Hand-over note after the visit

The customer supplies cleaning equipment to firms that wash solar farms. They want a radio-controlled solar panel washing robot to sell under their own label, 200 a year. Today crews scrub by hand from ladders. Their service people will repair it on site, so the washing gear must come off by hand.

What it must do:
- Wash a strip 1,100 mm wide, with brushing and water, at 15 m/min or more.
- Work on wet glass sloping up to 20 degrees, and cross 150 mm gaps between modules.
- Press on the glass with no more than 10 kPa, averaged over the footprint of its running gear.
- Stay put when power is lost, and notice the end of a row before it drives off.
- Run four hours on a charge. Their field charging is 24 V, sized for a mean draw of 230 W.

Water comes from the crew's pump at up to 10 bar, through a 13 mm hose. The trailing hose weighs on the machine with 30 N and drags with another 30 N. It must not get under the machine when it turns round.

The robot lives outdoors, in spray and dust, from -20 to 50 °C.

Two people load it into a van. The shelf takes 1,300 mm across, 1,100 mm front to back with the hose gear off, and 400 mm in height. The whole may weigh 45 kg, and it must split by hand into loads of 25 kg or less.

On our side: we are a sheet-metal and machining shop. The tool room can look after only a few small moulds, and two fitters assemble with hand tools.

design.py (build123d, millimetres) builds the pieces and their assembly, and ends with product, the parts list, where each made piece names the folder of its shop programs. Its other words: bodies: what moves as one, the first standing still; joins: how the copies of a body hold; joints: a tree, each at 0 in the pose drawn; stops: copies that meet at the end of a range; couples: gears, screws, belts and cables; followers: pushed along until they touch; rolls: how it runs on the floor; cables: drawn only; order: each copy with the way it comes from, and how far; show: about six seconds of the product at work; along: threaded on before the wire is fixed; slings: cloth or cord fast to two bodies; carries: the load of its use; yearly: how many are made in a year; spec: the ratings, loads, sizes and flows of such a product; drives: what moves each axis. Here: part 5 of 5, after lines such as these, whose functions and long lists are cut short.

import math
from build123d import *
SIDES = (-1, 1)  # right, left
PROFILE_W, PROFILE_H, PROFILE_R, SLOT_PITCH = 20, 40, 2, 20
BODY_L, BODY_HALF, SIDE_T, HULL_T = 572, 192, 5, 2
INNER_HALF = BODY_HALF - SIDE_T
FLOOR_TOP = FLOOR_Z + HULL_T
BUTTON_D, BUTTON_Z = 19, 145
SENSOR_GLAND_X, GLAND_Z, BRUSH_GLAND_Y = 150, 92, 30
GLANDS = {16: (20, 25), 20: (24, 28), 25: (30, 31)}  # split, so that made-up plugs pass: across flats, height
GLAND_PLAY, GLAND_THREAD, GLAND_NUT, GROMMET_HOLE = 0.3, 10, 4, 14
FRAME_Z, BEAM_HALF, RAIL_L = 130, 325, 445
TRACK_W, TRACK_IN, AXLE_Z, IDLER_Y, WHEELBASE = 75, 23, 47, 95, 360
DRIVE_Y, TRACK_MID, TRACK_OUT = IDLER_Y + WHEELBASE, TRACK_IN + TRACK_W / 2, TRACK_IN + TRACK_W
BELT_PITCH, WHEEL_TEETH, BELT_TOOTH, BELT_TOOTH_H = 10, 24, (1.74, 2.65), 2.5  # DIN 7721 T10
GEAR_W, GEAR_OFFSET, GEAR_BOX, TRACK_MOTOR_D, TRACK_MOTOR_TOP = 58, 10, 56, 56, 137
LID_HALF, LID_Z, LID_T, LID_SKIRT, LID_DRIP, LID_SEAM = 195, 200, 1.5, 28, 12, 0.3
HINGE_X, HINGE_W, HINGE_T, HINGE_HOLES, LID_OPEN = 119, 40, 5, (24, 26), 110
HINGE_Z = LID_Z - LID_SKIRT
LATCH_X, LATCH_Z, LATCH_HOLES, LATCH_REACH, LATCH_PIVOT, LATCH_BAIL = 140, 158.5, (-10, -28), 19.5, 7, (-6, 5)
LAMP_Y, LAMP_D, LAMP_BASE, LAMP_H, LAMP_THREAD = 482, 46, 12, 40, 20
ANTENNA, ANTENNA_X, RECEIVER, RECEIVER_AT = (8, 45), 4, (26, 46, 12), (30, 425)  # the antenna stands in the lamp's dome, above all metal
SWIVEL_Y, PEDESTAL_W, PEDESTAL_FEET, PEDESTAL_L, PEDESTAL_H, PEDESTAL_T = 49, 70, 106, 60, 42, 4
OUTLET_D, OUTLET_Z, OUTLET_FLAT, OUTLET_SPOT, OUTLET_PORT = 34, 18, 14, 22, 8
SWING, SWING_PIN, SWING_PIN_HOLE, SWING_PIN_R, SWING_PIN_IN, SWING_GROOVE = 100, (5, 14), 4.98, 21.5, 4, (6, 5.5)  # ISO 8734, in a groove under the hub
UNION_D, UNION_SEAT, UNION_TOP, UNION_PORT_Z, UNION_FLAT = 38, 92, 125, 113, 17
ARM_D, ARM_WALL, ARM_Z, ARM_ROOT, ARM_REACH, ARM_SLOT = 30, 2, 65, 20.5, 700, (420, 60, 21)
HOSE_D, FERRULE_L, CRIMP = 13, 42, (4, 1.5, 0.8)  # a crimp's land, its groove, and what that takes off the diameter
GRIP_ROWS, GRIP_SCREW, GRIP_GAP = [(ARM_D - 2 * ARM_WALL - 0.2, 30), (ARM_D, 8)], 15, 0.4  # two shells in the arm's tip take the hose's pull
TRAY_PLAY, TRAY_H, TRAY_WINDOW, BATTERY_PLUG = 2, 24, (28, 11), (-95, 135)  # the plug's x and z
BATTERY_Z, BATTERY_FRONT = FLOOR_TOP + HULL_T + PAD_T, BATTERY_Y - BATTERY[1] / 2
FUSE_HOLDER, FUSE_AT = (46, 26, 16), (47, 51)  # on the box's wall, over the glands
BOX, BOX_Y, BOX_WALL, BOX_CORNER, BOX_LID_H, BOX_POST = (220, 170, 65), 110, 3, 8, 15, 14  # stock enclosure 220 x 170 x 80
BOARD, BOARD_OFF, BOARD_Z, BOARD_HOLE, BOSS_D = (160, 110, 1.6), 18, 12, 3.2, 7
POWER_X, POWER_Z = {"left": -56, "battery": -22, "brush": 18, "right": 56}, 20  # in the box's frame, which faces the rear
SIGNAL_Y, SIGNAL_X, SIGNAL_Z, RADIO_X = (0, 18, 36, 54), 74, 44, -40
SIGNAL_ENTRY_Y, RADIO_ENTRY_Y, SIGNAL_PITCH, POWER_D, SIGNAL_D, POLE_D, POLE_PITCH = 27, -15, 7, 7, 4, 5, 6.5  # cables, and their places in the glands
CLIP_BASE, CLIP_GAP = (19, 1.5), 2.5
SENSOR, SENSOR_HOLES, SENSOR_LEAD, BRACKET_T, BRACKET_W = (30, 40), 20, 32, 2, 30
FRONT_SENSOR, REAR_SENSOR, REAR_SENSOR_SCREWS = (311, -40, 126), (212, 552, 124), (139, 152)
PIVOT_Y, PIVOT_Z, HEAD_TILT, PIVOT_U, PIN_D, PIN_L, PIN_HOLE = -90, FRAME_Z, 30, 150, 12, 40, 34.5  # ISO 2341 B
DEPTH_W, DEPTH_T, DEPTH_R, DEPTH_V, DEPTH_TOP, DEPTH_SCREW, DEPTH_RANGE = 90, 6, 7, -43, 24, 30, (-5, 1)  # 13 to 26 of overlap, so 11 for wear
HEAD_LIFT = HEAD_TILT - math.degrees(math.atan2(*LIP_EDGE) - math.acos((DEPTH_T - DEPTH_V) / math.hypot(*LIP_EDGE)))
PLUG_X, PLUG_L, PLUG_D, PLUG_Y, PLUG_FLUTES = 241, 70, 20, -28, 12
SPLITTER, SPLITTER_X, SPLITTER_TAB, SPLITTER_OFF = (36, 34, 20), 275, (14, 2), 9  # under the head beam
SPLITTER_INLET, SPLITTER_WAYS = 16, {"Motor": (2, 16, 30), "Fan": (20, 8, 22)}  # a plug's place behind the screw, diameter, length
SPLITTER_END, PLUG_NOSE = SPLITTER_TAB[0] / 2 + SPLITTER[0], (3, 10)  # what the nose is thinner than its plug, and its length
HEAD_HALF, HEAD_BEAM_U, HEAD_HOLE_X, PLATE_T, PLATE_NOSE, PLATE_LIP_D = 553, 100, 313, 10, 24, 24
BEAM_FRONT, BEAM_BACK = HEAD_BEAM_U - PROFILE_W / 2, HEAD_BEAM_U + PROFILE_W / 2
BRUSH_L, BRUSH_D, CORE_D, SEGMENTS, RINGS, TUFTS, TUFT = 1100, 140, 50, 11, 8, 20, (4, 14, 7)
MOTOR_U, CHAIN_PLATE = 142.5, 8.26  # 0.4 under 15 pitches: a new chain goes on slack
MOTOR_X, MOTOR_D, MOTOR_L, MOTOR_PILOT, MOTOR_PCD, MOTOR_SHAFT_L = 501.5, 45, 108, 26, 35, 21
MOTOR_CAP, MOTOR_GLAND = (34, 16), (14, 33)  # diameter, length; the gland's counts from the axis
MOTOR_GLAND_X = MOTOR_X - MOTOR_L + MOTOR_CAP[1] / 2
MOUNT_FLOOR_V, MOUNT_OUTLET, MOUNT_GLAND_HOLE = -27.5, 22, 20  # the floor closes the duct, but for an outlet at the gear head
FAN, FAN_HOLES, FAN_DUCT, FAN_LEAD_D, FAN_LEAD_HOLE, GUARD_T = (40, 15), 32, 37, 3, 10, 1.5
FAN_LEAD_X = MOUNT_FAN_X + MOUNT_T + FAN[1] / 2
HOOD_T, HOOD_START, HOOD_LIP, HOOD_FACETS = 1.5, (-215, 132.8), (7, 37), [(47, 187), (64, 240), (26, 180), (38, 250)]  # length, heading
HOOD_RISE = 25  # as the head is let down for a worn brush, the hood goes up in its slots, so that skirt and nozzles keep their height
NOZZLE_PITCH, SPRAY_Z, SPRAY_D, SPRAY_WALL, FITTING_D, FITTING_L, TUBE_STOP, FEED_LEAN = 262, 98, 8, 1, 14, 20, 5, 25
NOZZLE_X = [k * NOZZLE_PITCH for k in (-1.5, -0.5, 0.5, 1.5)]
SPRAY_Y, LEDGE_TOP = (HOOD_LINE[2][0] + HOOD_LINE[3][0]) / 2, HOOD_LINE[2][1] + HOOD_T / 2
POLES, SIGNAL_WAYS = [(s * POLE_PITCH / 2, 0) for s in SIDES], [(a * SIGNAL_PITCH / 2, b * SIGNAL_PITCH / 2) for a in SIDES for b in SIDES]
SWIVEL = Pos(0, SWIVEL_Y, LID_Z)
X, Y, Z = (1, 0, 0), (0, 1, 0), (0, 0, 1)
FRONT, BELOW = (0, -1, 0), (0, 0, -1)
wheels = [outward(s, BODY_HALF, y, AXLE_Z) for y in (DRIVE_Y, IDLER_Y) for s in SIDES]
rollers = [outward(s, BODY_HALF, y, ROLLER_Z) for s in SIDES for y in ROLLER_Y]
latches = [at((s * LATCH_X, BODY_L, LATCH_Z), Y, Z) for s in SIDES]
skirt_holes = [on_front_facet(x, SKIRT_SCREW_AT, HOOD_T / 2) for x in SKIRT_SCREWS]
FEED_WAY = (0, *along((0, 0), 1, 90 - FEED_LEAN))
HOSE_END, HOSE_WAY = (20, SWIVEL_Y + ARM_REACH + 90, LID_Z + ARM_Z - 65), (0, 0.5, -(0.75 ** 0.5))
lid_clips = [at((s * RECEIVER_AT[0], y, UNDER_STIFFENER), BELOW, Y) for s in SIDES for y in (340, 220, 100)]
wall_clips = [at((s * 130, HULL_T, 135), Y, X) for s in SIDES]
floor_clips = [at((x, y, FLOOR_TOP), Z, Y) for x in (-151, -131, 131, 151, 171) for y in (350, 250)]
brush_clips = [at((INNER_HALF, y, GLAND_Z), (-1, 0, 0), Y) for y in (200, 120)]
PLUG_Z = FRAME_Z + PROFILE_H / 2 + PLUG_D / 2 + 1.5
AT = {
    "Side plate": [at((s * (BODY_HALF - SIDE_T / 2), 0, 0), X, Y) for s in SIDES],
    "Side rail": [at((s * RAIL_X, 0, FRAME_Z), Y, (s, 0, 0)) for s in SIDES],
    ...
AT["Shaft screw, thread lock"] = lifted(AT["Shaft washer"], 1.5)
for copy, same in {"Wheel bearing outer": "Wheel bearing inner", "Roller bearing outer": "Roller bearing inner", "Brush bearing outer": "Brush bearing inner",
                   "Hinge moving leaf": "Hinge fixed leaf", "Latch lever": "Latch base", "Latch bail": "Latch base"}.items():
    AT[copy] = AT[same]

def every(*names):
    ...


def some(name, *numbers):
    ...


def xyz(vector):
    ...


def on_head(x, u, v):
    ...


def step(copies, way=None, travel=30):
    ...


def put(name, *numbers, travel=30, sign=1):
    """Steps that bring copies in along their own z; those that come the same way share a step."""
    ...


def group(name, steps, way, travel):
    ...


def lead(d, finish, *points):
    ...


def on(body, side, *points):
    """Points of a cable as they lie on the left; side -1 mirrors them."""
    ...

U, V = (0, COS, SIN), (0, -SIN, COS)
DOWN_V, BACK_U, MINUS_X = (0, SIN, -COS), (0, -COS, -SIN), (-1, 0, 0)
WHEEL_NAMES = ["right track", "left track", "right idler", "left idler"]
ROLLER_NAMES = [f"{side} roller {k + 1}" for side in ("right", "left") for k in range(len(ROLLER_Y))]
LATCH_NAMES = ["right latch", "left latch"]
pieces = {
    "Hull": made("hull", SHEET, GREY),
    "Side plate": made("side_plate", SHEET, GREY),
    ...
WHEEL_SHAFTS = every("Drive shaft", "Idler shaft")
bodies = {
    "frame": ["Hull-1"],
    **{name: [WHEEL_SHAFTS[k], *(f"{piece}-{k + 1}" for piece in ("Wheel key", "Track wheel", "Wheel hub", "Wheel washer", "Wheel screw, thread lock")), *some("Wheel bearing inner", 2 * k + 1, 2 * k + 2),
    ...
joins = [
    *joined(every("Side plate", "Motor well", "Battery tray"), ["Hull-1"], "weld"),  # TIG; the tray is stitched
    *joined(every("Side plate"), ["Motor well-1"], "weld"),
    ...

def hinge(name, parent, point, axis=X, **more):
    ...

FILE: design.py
joints = [
    *[hinge(name, "frame", place.position) for name, place in zip(WHEEL_NAMES + ROLLER_NAMES, wheels + rollers)],
    hinge("head lift", "frame", (0, PIVOT_Y, PIVOT_Z), MINUS_X, moves="head", range=[0, round(HEAD_LIFT, 1)],
          holds_by="hand"),  # it floats: the glass or a hand lifts it, and its weight brings it back to the stop
    {"name": "brush depth", "type": "slide", "on": "head", "moves": "depth stop", "at": on_head(0, BEAM_BACK, 0), "axis": xyz(V), "range": list(DEPTH_RANGE),
     "after": {"head lift": 2.5}, "holds_by": ["Depth screw-1", "Depth stop-1"]},
    {"name": "hood height", "type": "slide", "on": "head", "moves": "hood", "at": on_head(0, BEAM_BACK, 0), "axis": xyz(V), "range": [0, HOOD_RISE], "holds_by": ["Hood screw-1", "Hood yoke-1"]},
    hinge("brush", "head", on_head(0, 0, 0)),
    hinge("brush motor", "head", on_head(MOTOR_X, MOTOR_U, 0), moves="brush motor shaft"),
    *[hinge(name, "frame", (place * Pos(0, 0, LATCH_PIVOT)).position, place.y_axis.direction, range=[0, 130], holds_by=[f"Latch bail-{k + 1}", f"Latch catch-{k + 1}"])
      for k, (name, place) in enumerate(zip(LATCH_NAMES, latches))],
    *[hinge(f"{name} bail", name, (place * Pos(LATCH_BAIL[0], 0, LATCH_BAIL[1])).position, -place.y_axis.direction, range=[0, 170]) for name, place in zip(LATCH_NAMES, latches)],
    hinge("lid", "frame", (0, -HINGE_T, HINGE_Z), range=[0, LID_OPEN], after={name: 130 for name in LATCH_NAMES}, holds_by="hand"),
    hinge("hose swivel", "lid", SWIVEL.position, Z, moves="arm", range=[-SWING, SWING], holds_by=["Swivel bush-2", "Swivel shim-1"]),
]


def wheel_hub(k):
    """Shaft, bearings, housing, circlip, seal and keys are built on the bench."""
    out = xyz(wheels[k].z_axis.direction)
    inward = xyz(-Vector(out))
    rings = [[f"Wheel bearing {ring}-{2 * k + j}" for ring in ("inner", "outer")] for j in (1, 2)]
    return group(f"{WHEEL_NAMES[k]} hub", [
        step([WHEEL_SHAFTS[k]]), step(rings[0], inward, 75), step(rings[1], out, 65), step([f"Wheel housing-{k + 1}"], out, 105), step([f"Housing circlip-{k + 1}"], inward, 65),
        step([f"Shaft seal-{k + 1}"], out, 55), *put("Wheel key", k + 1, *[k + 5] * (k < 2), travel=10)], out, 80)


def road_roller(k):
    out = xyz(rollers[k].z_axis.direction)
    rings = [[f"Roller bearing {ring}-{2 * k + j}" for ring in ("inner", "outer")] for j in (1, 2)]
    return group(ROLLER_NAMES[k], [step([f"Road roller-{k + 1}"]), step(rings[0], -Vector(out), 15), step(rings[1], out, 15)], out, 85)


def edge_sensor(k, bracket, way):
    return group(f"sensor {k + 1}", [step([bracket]), step([f"Edge sensor-{k + 1}"], BELOW, 10), *put("Sensor screw", *range(4 * k + 1, 4 * k + 5), travel=10)], way, 40)


def dowelled(name, dowel, k, way, *more):
    return group(f"{name} {k}", [step([f"{name}-{k}"]), *put(dowel, 2 * k - 1, 2 * k, sign=-1, travel=12), *more], way, 30)


def from_inside(name, *numbers):
    """Copies that come down into the hull or the box, and then go home along their own z."""
    return [{"put": [f"{name}-{n}"], "path": [xyz(AT[name][n - 1].z_axis.direction * 20), [0, 0, 130]]} for n in numbers]


chassis_order = [
    step(["Hull-1"]), step(["Motor well-1"], BELOW), step(["Battery tray-1"], Z, 130), step(["Side plate-1"], MINUS_X), step(["Side plate-2"], X),
    *[s for name in ("Box nut", "Wall nut", "Drain valve", "Vent membrane") for s in put(name, travel=10)],
    *put("Hinge nut", 1, 2, 3, 4, travel=10), *put("Latch nut", 1, 2, 3, 4, travel=10), *put("Rail block"), *put("Block screw"), step(["Rating plate-1"], MINUS_X),
    *[s for k, way in enumerate((MINUS_X, X)) for s in group(f"rail {k + 1}", [step([f"Side rail-{k + 1}"]), step(some("Rail nut", 2 * k + 1, 2 * k + 2), FRONT, RAIL_L)], way, 30)],
    *put("Rail screw"), step(["Handle-1"], MINUS_X), step(["Handle-2"], X), *put("Handle screw", travel=60),
    *put("Sensor gland", 1, 2), *from_inside("Sensor gland nut", 1, 2), step(["Blanking plug-1"], MINUS_X), *put("Power gland", 1), *from_inside("Port nut", 1, 2), *put("Sensor grommet"),
    *group("front beam", [step(["Front beam-1"]), step(every("Beam nut"), X, 2 * BEAM_HALF)], FRONT, 30), *put("Beam screw", travel=40), *put("Wall screw"),
    *[s for k in (1, 2) for s in dowelled("Pivot bracket", "Bracket dowel", k, FRONT)], step(["Stop bracket-1"], FRONT), *put("Bracket screw", travel=20),
    *[s for k in (1, 2) for s in group(f"nose {k}", [step([f"Nose bracket-{k}"]), step([f"Nose roller-{k}", f"Nose tyre-{k}"], X, 30), *put("Nose axle screw", k, travel=20)], FRONT, 40)],
    *put("Nose screw"),
    *[s for k, (bracket, way) in enumerate(zip(every("Front sensor bracket", "Rear sensor bracket"), (FRONT, FRONT, MINUS_X, X))) for s in edge_sensor(k, bracket, way)],
    *group("connector", [step(["Brush connector-2"]), step(["Connector clip-1"], X, 40), step(["Brush connector-1"], MINUS_X)], Z, 30),
    *put("Sensor bracket screw", travel=12),
]
track_order = [
    *[step([f"Track motor-{k}", f"Track motor output-{k}"], Z, 190) for k in (1, 2)], *put("Tension plate", sign=-1),
    *[s for k in range(4) for s in wheel_hub(k)], *put("Housing screw", travel=70),
    *[s for k in (1, 2) for s in group(f"jack {k}", [step([f"Jack screw-{k}"]), step([f"Jack nut-{k}"], FRONT, 40), step([f"Jack block-{k}"], FRONT, 30)], BELOW, 60)],
    *put("Jack block screw"), *put("Roller axle"), *put("Axle screw", travel=20),
    *[s for k in range(len(rollers)) for s in road_roller(k)], *put("Roller washer"), *put("Roller screw, thread lock"),
    *[s for k, place in enumerate(wheels, 1) for s in group(f"wheel {k}", [step([f"Wheel hub-{k}"]), step([f"Track wheel-{k}"], place.z_axis.direction, 85)], place.z_axis.direction, 85)],
    *put("Wheel washer"), *put("Wheel screw, thread lock"),
    *[{"put": [belt], "in_place": "wound"} for belt in every("Track belt")],  # an endless belt slides on with its two wheels, the idler slack
]
electric_order = [  # each lead comes with its plug, which passes the bare hole; the gland then closes round it
    step(["Power button-1"], Y, 40), step(["Button nut-1"], FRONT, 40), *from_inside("Cable clip", *range(len(lid_clips) + 1, len(AT["Cable clip"]) + 1)), *put("Brush cable clip"),
    *group("controller", [step(["Controller box-1"]), *put("Power gland", 2, 3, 4), step(["Battery gland-1"], Y), *put("Signal gland"), *put("Sensor gland", 3),
                          *from_inside("Port nut", 3, 4, 5, 6), *from_inside("Signal gland nut", 1, 2), *from_inside("Sensor gland nut", 3), step(["Main fuse-1"], Y),
                          step(["Controller board-1"], Z, 70), *put("Board screw", travel=70)], Z, 130),
    *put("Box screw", travel=130), step(["Box lid-1"], Z, 80), *put("Box lid screw", travel=80), *put("Battery pad", travel=130), step(["Battery-1"], Z, 130),
    {"put": ["Battery strap-1"], "in_place": "threaded"}, step(["Battery plug-1"], FRONT, 20),
]
lid_order = [
    step(["Lid-1"]), *put("Hinge nut", 5, 6, 7, 8, travel=10), *put("Latch nut", 5, 6, 7, 8, travel=10), step(["Lid gasket-1"], BELOW, 40),
    *put("Latch catch"), *put("Latch screw, thread lock", 5, 6, 7, 8), *group("stiffener", [step(["Lid stiffener-1"]), step(["Lid rib-1"], MINUS_X), step(["Lid rib-2"], X)], BELOW, 40),
    *put("Cable clip", *range(1, len(lid_clips) + 1)), step(["Radio receiver-1"], BELOW),
    step(["Lid stay-1", "Stay plate-1"], BELOW), step(["Stay washer-1"], Y), step(["Stay screw, thread lock-1"], Y),
    step(["Lamp base-1", "Lamp dome-1"], Z), step(["Lamp nut-1"], BELOW, 40), step(["Antenna-1"], BELOW, 60),
    *group("pedestal", [step(["Spindle-1"]), step(["Swing stop pin-1"], Z, 60), step(["Pedestal-1"], Z, 100), *put("Spindle screw, thread lock", travel=45), step(["Outlet fitting-1"], FRONT)], Z, 30),
    *put("Pedestal screw"), *put("Pedestal nut"), step(["Swivel shim-3"], Z, 60),
    *group("swivel hub", [step(["Swivel hub-1"]), step(["Arm stub-1"], Y), *put("Swivel bush", travel=35)], Z, 60),
    *[step([copy], Z) for copy in ("Swivel shim-1", "Swivel wave spring-1", "Swivel shim-2", "Spindle circlip-1")],
    step(["Union stem-1", "Union body-1"], Z), step(["Union cap-1"], Z), step(["Union set screw, thread lock-1"], Y, 10),
    step(["Hose arm-1"], Y, 70), step(["Arm screw, thread lock-1"], BELOW, 12), step(["Hose ferrule-1"], Y), step(["Hose coupling-1", "Hose collar-1"], HOSE_WAY),  # the ferrule goes in at the tip and out by the slot
    step(every("Hose grip"), Y, 40), *put("Grip screw"),
]
spray_order = [
    step(["Feed tee-1"]), step(["Inner spray tube-1"], MINUS_X), step(["Inner spray tube-2"], X),
    *[step(copies, way) for k, way in ((1, MINUS_X), (2, X))
      for copies in ([f"Nozzle tee-{k}", f"Tee stem-{k}"], [f"Outer spray tube-{k}"], [f"Nozzle elbow-{k}", f"Elbow stem-{k}"])],
]
SKIRT_IN = xyz(-skirt_holes[0].z_axis.direction)
hood_order = [
    step(["Hood-1"]), step(["Hood yoke-1"], BELOW), *group("spray bar", spray_order, Z, 30), *put("Nozzle", sign=-1, travel=12),
    *group("skirt", [step(["Skirt holder-1"]), step(["Skirt-1"], X, BRUSH_L + 10)], SKIRT_IN, 15), *put("Skirt screw"), *put("Skirt nut", travel=10),
]
roller_order = [
    step(["Brush tube-1"]), step(["Idle journal-1"], MINUS_X, 50), step(["Drive journal-1"], X, 50),
    *[step([segment], MINUS_X, BRUSH_L + 30) for segment in every("Brush segment")[::-1]], *put("Brush pin", travel=100),
]
motor_order = [
    *group("motor mount", [step(["Motor mount-1"]), step(["Fan-1"], U, 60), step(["Fan grommet-1"], DOWN_V), step(["Fan guard-1"], MINUS_X), *put("Fan screw")], U, 30),
    *put("Mount screw, thread lock", travel=60), {"put": ["Brush motor-1", "Brush motor shaft-1"], "path": [[-2.5, 0, 0], xyz(Vector(V) * 70)]}, *put("Motor screw, thread lock"),
    step(["Motor coupling-1"], X), *put("Coupling set screw, thread lock", 1, travel=10),
    step(["Cable splitter-1"], DOWN_V), step(["Splitter screw-1"], DOWN_V), step(every("Motor plug", "Fan plug"), X, 12),
]


def bearing(n):
    return [f"Brush bearing inner-{n}", f"Brush bearing outer-{n}"]


head_order = [
    step(["Head beam-1"]), step(every("Head nut"), X, 2 * HEAD_HALF), step(every("Corner bracket"), BACK_U), *put("Corner screw"),
    *group("hood", hood_order, V, 60), *put("Hood screw", travel=12),
    *[s for k in (1, 2) for s in dowelled("Head lug", "Lug dowel", k, U, *put("Pivot bush", k, travel=20))], *put("Lug screw", travel=20),
    step(["Depth stop-1"], U), *put("Depth screw", travel=20), *motor_order,
    *group("brush roller", roller_order, BELOW, 150),
    *group("end plate", [step(["End plate-1"]), step(bearing(1), MINUS_X, 15)], MINUS_X, 30),
    *group("drive plate", [step(["Drive plate-1"]), step(bearing(2), X, 15), step(["Bearing sleeve-1"], MINUS_X), step(bearing(3), MINUS_X, 15), step(["Jackshaft-1"], MINUS_X, 50),
                           *put("Coupling key", travel=10), *put("Jackshaft spacer", 1, travel=40), step(bearing(4), X)], X, 40), *put("Plate screw"), *put("Corner nut", travel=10),
    *put("Coupling set screw, thread lock", 2, travel=10), *put("Jackshaft spacer", 2), step(["Journal spacer-1"], X), *put("Sprocket key", travel=10), *put("Sprocket"), *put("Shaft washer"), *put("Shaft screw, thread lock"),
    *group("tensioner", [step(["Chain slide-1"]), step(["Chain shoe-1"], X), *put("Shoe screw, thread lock")], X, 30), *put("Slide screw, thread lock"),
    {"put": ["Chain-1"], "in_place": "wound"}, step(["Case gasket-1"], X, 40), step(["Chain cover-1"], X, 40), *put("Case screw", travel=45),
    step(["Motor cover-1"], V, 65), *put("Cover screw"),
]
order = [
    *chassis_order, *track_order, *electric_order, *group("lid", lid_order, Z, 140),
    *[step([f"Hinge fixed leaf-{k}", f"Hinge moving leaf-{k}"], Z, 40) for k in (1, 2)], *put("Hinge screw", travel=15),
    step(["Stay foot screw-1"], BELOW),
    *[{"put": [f"Latch {part}-{k}" for part in ("base", "lever", "bail")], "path": [[0, 0, 3], [0, 30, 0]]} for k in (1, 2)], *put("Latch screw, thread lock", 1, 2, 3, 4, travel=8),
    *group("head", head_order, FRONT, 150), *put("Head pin", travel=45), *put("Pin washer", sign=-1, travel=15), step(every("Pin clip"), BELOW),
]

# Supply rails
#   24 V, 40 A: the battery (60 A protection board inside), its XT90 plug, the 40 A main fuse beside it, 2 x 6 mm2, the board's XT60 inlet (60 A peak).
#   24 V control, 2 A: its own fuse on the board, then the power button. It feeds the converter, relay coil, brakes, fan and lamp, and
#     precharges the bridges' capacitors through a high-side switch, a fusible 47 ohm resistor and a diode. The controller closes the main relay
#     once they are full; if they aren't after 0.5 s, it opens the switch and leaves it open (8 J in the resistor on a dead short).
#   24 V drives, 12.5 A rated, 31 A peak: behind the main relay. Opening the button drops the relay, disables every bridge as well, and applies the brakes.
#   5 V, 0.5 A: converter on the board, for the controller, sensors, encoders and receiver.
# Loads; the controller reads each bridge's current, holds it to the peak, and trips a drive that stays there for 5 s
#   Track motors, 2.5 A, 5.5 A peak: a full bridge each, 2 x 1.5 mm2. Hall encoder (5 V, two inputs) and brake (0.2 A, a low-side switch each): 6 cores a motor.
#   Brush motor, 7.5 A, 20 A peak: a full bridge and a 20 A fuse, 2 x 2.5 mm2 through the in-line connector and the splitter. Over 7.5 A it trips on I2t
#     (10 s at 15 A). Its thermistor, 2 x 0.25 mm2 to an analogue input, takes the current back from 95 C and stops it at 105 C, or if its circuit opens.
#   Fan, 0.1 A: 24 V behind a 0.5 A fuse, 2 x 0.25 mm2 in the brush cable as far as the splitter, then its own plug and lead.
#   Edge sensors: 5 V and one input, 3 cores each, all four pinned alike. Power button: 2 cores.
#   Receiver: 5 V and a serial input. Lamp: 24 V from a low-side switch. Both leads cross the lid's hinge in a slack loop.
ENTRY_Z, HEADER_Z, MOTOR_AXIS = FLOOR_TOP + POWER_Z, FLOOR_TOP + BOARD_Z + BOARD[2] + 8, (INNER_HALF - GEAR_W / 2, DRIVE_Y - GEAR_OFFSET)
BOX_REAR, BOARD_REAR, FUSE_Z = BOX_Y + BOX[1] / 2, BOX_Y - BOARD_OFF + BOARD[1] / 2, FLOOR_TOP + FUSE_AT[1] - FUSE_HOLDER[1] / 4


def from_box(name, shift=0):
    return [((shift - POWER_X[name], y, ENTRY_Z), Y) for y in (BOARD_REAR, BOX_REAR - GLAND_THREAD, BOX_REAR + GLANDS[20][1])]


def clipped(clips, d, way):
    return [((clip * Pos(0, 0, CLIP_GAP + d / 2)).position, way) for clip in clips]


def through_gland(d, y, z):
    return [((BOX[0] / 2 + x, y, z), MINUS_X) for x in (GLANDS[d][1], -GLAND_THREAD)]


def into_box(k):
    """Through the signal gland to the header of the rear sensor, the encoder, the button or lamp, or the front sensor."""
    y, z = SIGNAL_WAYS[(3, 2, 0, 1)[k]]
    return [*through_gland(25, BOX_Y - SIGNAL_ENTRY_Y + y, FLOOR_TOP + SIGNAL_Z + z), ((SIGNAL_X, BOX_Y - SIGNAL_Y[k], HEADER_Z), BELOW)]


def over_hinge(side, *after):
    """Forward along the stiffener, and down in a loop to the clip on the front wall."""
    x = RECEIVER_AT[0]
    return [*on("lid", side, *clipped(lid_clips[3:], SIGNAL_D, FRONT), ((x, 52, 191), FRONT), ((x + 4, 34, 175), (0.1, -0.4, -1))),
            *on("frame", side, ((48, 14, 140), (0.2, 0, -1)), ((80, 14, 100), X), *clipped(wall_clips[1:], SIGNAL_D, X), *after)]


def head_points(*points):
    return [("head", on_head(*point), way) for point, way in points]


def head_way(x, u, v):
    return Vector(X) * x + Vector(U) * u + Vector(V) * v


def on_fuse(end):
    return (end * FUSE_HOLDER[0] / 2 - FUSE_AT[0], BOX_REAR + FUSE_HOLDER[2] / 2, FUSE_Z)


def on_battery(pole):
    return (BATTERY_PLUG[0] + 5 * pole, BATTERY_FRONT - 18, BATTERY_PLUG[1])


def from_plug(way):
    across, _, length = SPLITTER_WAYS[way]
    return (SPLITTER_X + SPLITTER_END + length, HEAD_BEAM_U + across, SPLITTER_V), X


FEED_AT, SPLITTER_V = Vector(0, SPRAY_Y, SPRAY_Z), -(PROFILE_H + SPLITTER[2]) / 2
cables = [
    lead(POLE_D, "red rubber", *on("frame", 1, (on_battery(-1), FRONT), (on_fuse(-1), X))),
    lead(POLE_D, "red rubber", *on("frame", 1, *from_box("battery", POLE_PITCH / 2), ((25, 243, 112), Z), ((12, 222, 130), (-0.6, -0.8, 0)), (on_fuse(1), MINUS_X))),
    lead(POLE_D, "black rubber", *on("frame", 1, *from_box("battery", -POLE_PITCH / 2), ((-5, 245, 108), (-1, 0, 0.4)), ((-66, 240, 135), MINUS_X), (on_battery(1), Y))),
    *[lead(POWER_D, "black rubber", *on("frame", s, *from_box("left"), ((95, 260, 108), (1, 0.2, 0.3)), ((150, 310, 135), (0.3, 1, 0.2)),
                                        *[((MOTOR_AXIS[0], MOTOR_AXIS[1] - TRACK_MOTOR_D / 2 + y, AXLE_Z + 95), Y) for y in (-40, 1.5)])) for s in SIDES],
    *[lead(SIGNAL_D, "grey rubber", *on("frame", s, ((MOTOR_AXIS[0], MOTOR_AXIS[1] - 20, AXLE_Z + TRACK_MOTOR_TOP - 8), FRONT), ((146, 395, 130), BELOW), *clipped(floor_clips[6:8], SIGNAL_D, FRONT),
                                        ((154, 165, 96), FRONT), ((155, 101, 110), FRONT), *into_box(1))) for s in SIDES],
    *[lead(SIGNAL_D, "black rubber", *on("frame", s, ((FRONT_SENSOR[0] - SENSOR[0] / 2, FRONT_SENSOR[1], FRONT_SENSOR[2] - SENSOR_LEAD), MINUS_X), ((175, -48, GLAND_Z), MINUS_X),
                                         *[((SENSOR_GLAND_X, y, GLAND_Z), Y) for y in (-GLANDS[16][1], GLAND_THREAD)], ((155, 65, 119), Y), *into_box(3))) for s in SIDES],
    *[lead(SIGNAL_D, "black rubber", *on("frame", s, *[((x, REAR_SENSOR[1], REAR_SENSOR[2] - SENSOR_LEAD), MINUS_X) for x in (REAR_SENSOR[0] - SENSOR[0] / 2, INNER_HALF - 10)],
                                         *[((124, y, 102), FRONT) for y in (505, 415)], *clipped(floor_clips[4:6], SIGNAL_D, FRONT), ((146, 170, 120), (0.2, -1, 0.2)), ((155, 101, 121), FRONT),
                                         *into_box(0))) for s in SIDES],
    lead(SIGNAL_D, "black rubber", *on("frame", 1, ((0, BODY_L - 32, BUTTON_Z), FRONT), ((16, 526, 143), X), ((100, 532, 120), X), *[((123, y, 112), FRONT) for y in (505, 420)],
                                       *clipped(floor_clips[8:], SIGNAL_D, FRONT), ((168, 170, 108), FRONT), ((165, 100, 112), FRONT), *into_box(2))),
    lead(SIGNAL_D, "black rubber", *on("lid", 1, ((-5, LAMP_Y, LID_Z - 12), BELOW), ((-13, 469, 174), (-0.4, -0.9, 0))), *over_hinge(-1, ((161, 45, 116), (0, 1, -0.2)), *into_box(2))),
    lead(2, "black rubber", *on("lid", 1, ((ANTENNA_X, LAMP_Y, LID_Z - 12), BELOW), ((14, 474, 178), (0.7, -0.7, 0)), ((RECEIVER_AT[0], RECEIVER_AT[1] + RECEIVER[1] / 2, 189), FRONT))),
    lead(SIGNAL_D, "black rubber", *on("lid", 1, ((RECEIVER_AT[0], RECEIVER_AT[1] - RECEIVER[1] / 2, 191), FRONT)),
         *over_hinge(1, ((160, 45, 140), Y), ((152, 108, 130), (0, 1, -0.5)), *through_gland(16, BOX_Y - RADIO_ENTRY_Y, FLOOR_TOP + SIGNAL_Z), ((55, 85, 122), (-0.5, -1, 0)),
                     ((-RADIO_X, BOX_Y - BOARD_OFF - BOARD[1] / 2 + 6, HEADER_Z), BELOW))),
    lead(POWER_D, "black rubber", *on("frame", 1, *from_box("brush"), ((15, 256, 82), X), ((105, 245, 88), (1, -0.1, 0)), ((155, 232, GLAND_Z), (1, -0.2, 0)), *clipped(brush_clips, POWER_D, FRONT),
                                      ((152, 58, 85), FRONT), *[((BODY_HALF + x, BRUSH_GLAND_Y, GLAND_Z), X) for x in (-GLAND_THREAD, GLANDS[20][1])], ((268, 27, 110), (0.7, 0, 0.7)),
                                      ((295, 14, 148), (0.2, -0.6, 0.8)), ((297, -8, 161), FRONT), ((PLUG_X + PLUG_L / 2, PLUG_Y, PLUG_Z), MINUS_X))),
    lead(POWER_D, "black rubber", *on("frame", 1, ((PLUG_X - PLUG_L / 2, PLUG_Y, PLUG_Z), MINUS_X), ((170, -45, 135), (0, -0.5, -1))),
         *head_points(((220, 120, -47), X), ((SPLITTER_X - SPLITTER_TAB[0] / 2, HEAD_BEAM_U + SPLITTER_INLET, SPLITTER_V), X))),
    lead(POWER_D, "black rubber", *head_points(from_plug("Motor"), ((376, 99, -46), head_way(6, 1, -8)), ((392, 117, -60), head_way(3, 8, 0)),
                                               ((MOTOR_GLAND_X, MOTOR_U, -MOTOR_GLAND[1]), V))),
    lead(FAN_LEAD_D, "black rubber", *head_points(from_plug("Fan"), ((370, 133, -45), head_way(1, 1, 0)), *[((FAN_LEAD_X, MOTOR_U, v), V) for v in (MOUNT_FLOOR_V - 4, -FAN[0] / 2)])),
    # Water: hose from the coupling through the arm to the union; tube from the outlet to the spray bar
    lead(HOSE_D, "#f08a24 rubber", *on("arm", 1, ((0, SWIVEL_Y + UNION_FLAT + FERRULE_L, LID_Z + UNION_PORT_Z), Y), ((0, SWIVEL_Y + 260, LID_Z + 112), (0, 1, -0.08)),
                                       ((0, SWIVEL_Y + ARM_SLOT[0], LID_Z + ARM_Z + 13), (0, 1, -0.45)), ((0, SWIVEL_Y + ARM_SLOT[0] + 70, LID_Z + ARM_Z - 3), Y),
                                       *[((0, SWIVEL_Y + ARM_REACH + y, LID_Z + ARM_Z), Y) for y in (-GRIP_ROWS[0][1], GRIP_ROWS[1][1])],
                                       *[(Vector(HOSE_END) + Vector(HOSE_WAY) * z, HOSE_WAY) for z in (-2, 20)])),
    lead(SPRAY_D, "black rubber", *on("lid", 1, *[((0, SWIVEL_Y - OUTLET_FLAT - y, LID_Z + OUTLET_Z), FRONT) for y in (2, 20)]),
         *[("hood", FEED_AT + Vector(FEED_WAY) * z, -Vector(FEED_WAY)) for z in (FITTING_L + 3, TUBE_STOP)]),
]


def travel(turns, brush, swivel):
    """Both tracks ahead by so many turns of their wheels, with the brush's and the hose arm's angles."""
    return {"roll": turns * WHEEL_TEETH * BELT_PITCH, "right track": 360 * turns, "left track": 360 * turns, "brush": brush, "hose swivel": swivel}


product = {
    "name": "Tracked solar panel washing robot, radio controlled, outdoor",
    "yearly": 200,
    "pieces": pieces,
    "bodies": bodies,
    "joins": joins,
    "joints": joints,
    "stops": [{"joint": "head lift", "at": at_end, "between": ["Depth stop-1", "Stop bracket-1"]} for at_end in (0, round(HEAD_LIFT, 1))]
    + [{"joint": "brush depth", "at": at_end, "between": ["Depth stop-1", "Depth screw-1"]} for at_end in DEPTH_RANGE]
    + [{"joint": "hood height", "at": at_end, "between": ["Hood yoke-1", screw]} for at_end, screw in zip((0, HOOD_RISE), some("Hood screw", 2, 1))]
    + [{"joint": "hose swivel", "at": s * SWING, "between": ["Swivel hub-1", "Swing stop pin-1"]} for s in SIDES],
    "slings": [["Lid stay-1", "frame", "lid"]],
    "couples": [*[{"follows": WHEEL_NAMES[k + 2], "drive": WHEEL_NAMES[k], "between": some("Track wheel", k + 3, k + 1), "belt": f"Track belt-{k + 1}"} for k in (0, 1)],
                *[{"follows": name, "drive": WHEEL_NAMES[k // 4], "between": [f"Road roller-{k + 1}", f"Track wheel-{k // 4 + 1}"], "belt": f"Track belt-{k // 4 + 1}"}
                  for k, name in enumerate(ROLLER_NAMES)],
                {"follows": "brush motor", "drive": "brush", "between": some("Sprocket", 2, 1), "belt": "Chain-1"}],
    "followers": [{"joint": f"{name} bail", "toward": -1,  # a bail lies against whatever is under it
                   "between": [f"Latch bail-{k + 1}", f"Latch catch-{k + 1}", "Lid-1", "Hull-1", *some("Latch screw, thread lock", 2 * k + 5, 2 * k + 6)]} for k, name in enumerate(LATCH_NAMES)],
    "drives": [*[{"joint": WHEEL_NAMES[k], "by": [f"Track motor-{k + 1}", f"Track motor output-{k + 1}"], "rated": 4.3, "peak": 9, "speed": 495, "brake": True} for k in (0, 1)],
               {"joint": "brush", "by": ["Brush motor-1", "Brush motor shaft-1"], "rated": 4.6, "peak": 12, "speed": 1500}],
    "rolls": {"along": list(FRONT), "wheels": []},
    "cables": cables,
    "order": order,
    "show": [{"move": {"head lift": 15}, "seconds": 0.7}, {"move": {"head lift": 0}, "seconds": 0.7},
             {"move": travel(2, -1800, 35), "seconds": 2.3, "steady": True},
             {"move": travel(0, -3600, -35), "seconds": 2.3, "steady": True}],
    "carries": [{"on": every("Handle"), "newtons": 400, "way": list(Z)}],
    "spec": {"grams": 40000, "volts": 24, "watts": 230, "run_hours": 4, "celsius": [-20, 50], "use": "outdoor, wet",
             "loads": [*[{"on": "Hose arm-1", "newtons": 30, "way": list(way), "at": [0, SWIVEL_Y + ARM_REACH, LID_Z + ARM_Z]} for way in (BELOW, Y)],  # the hose's weight and drag
                       {"on": "Swivel hub-1", "newtons": 30, "way": list(BELOW), "at": [ARM_REACH, SWIVEL_Y, LID_Z + ARM_Z]},  # the same weight, with the arm swung aside
                       {"joint": "hose swivel", "newton_metres": 29},  # weight and drag hold the arm against its stop, on 20 degrees
                       {"in": "Spindle-1", "bar": 10}],
             "flows": [{"of": "water", "bar": 10, "in": [0, SWIVEL_Y + UNION_FLAT + FERRULE_L - 2, LID_Z + UNION_PORT_Z], "out": [0, SWIVEL_Y - OUTLET_FLAT - 15, LID_Z + OUTLET_Z], "bore": 6},
                       *[{"of": "water", "bar": 10, "in": xyz(FEED_AT + Vector(FEED_WAY) * (FITTING_L - 2)), "out": [x, SPRAY_Y, LEDGE_TOP - HOOD_T - 14], "bore": 1.8} for x in NOZZLE_X]]},
}
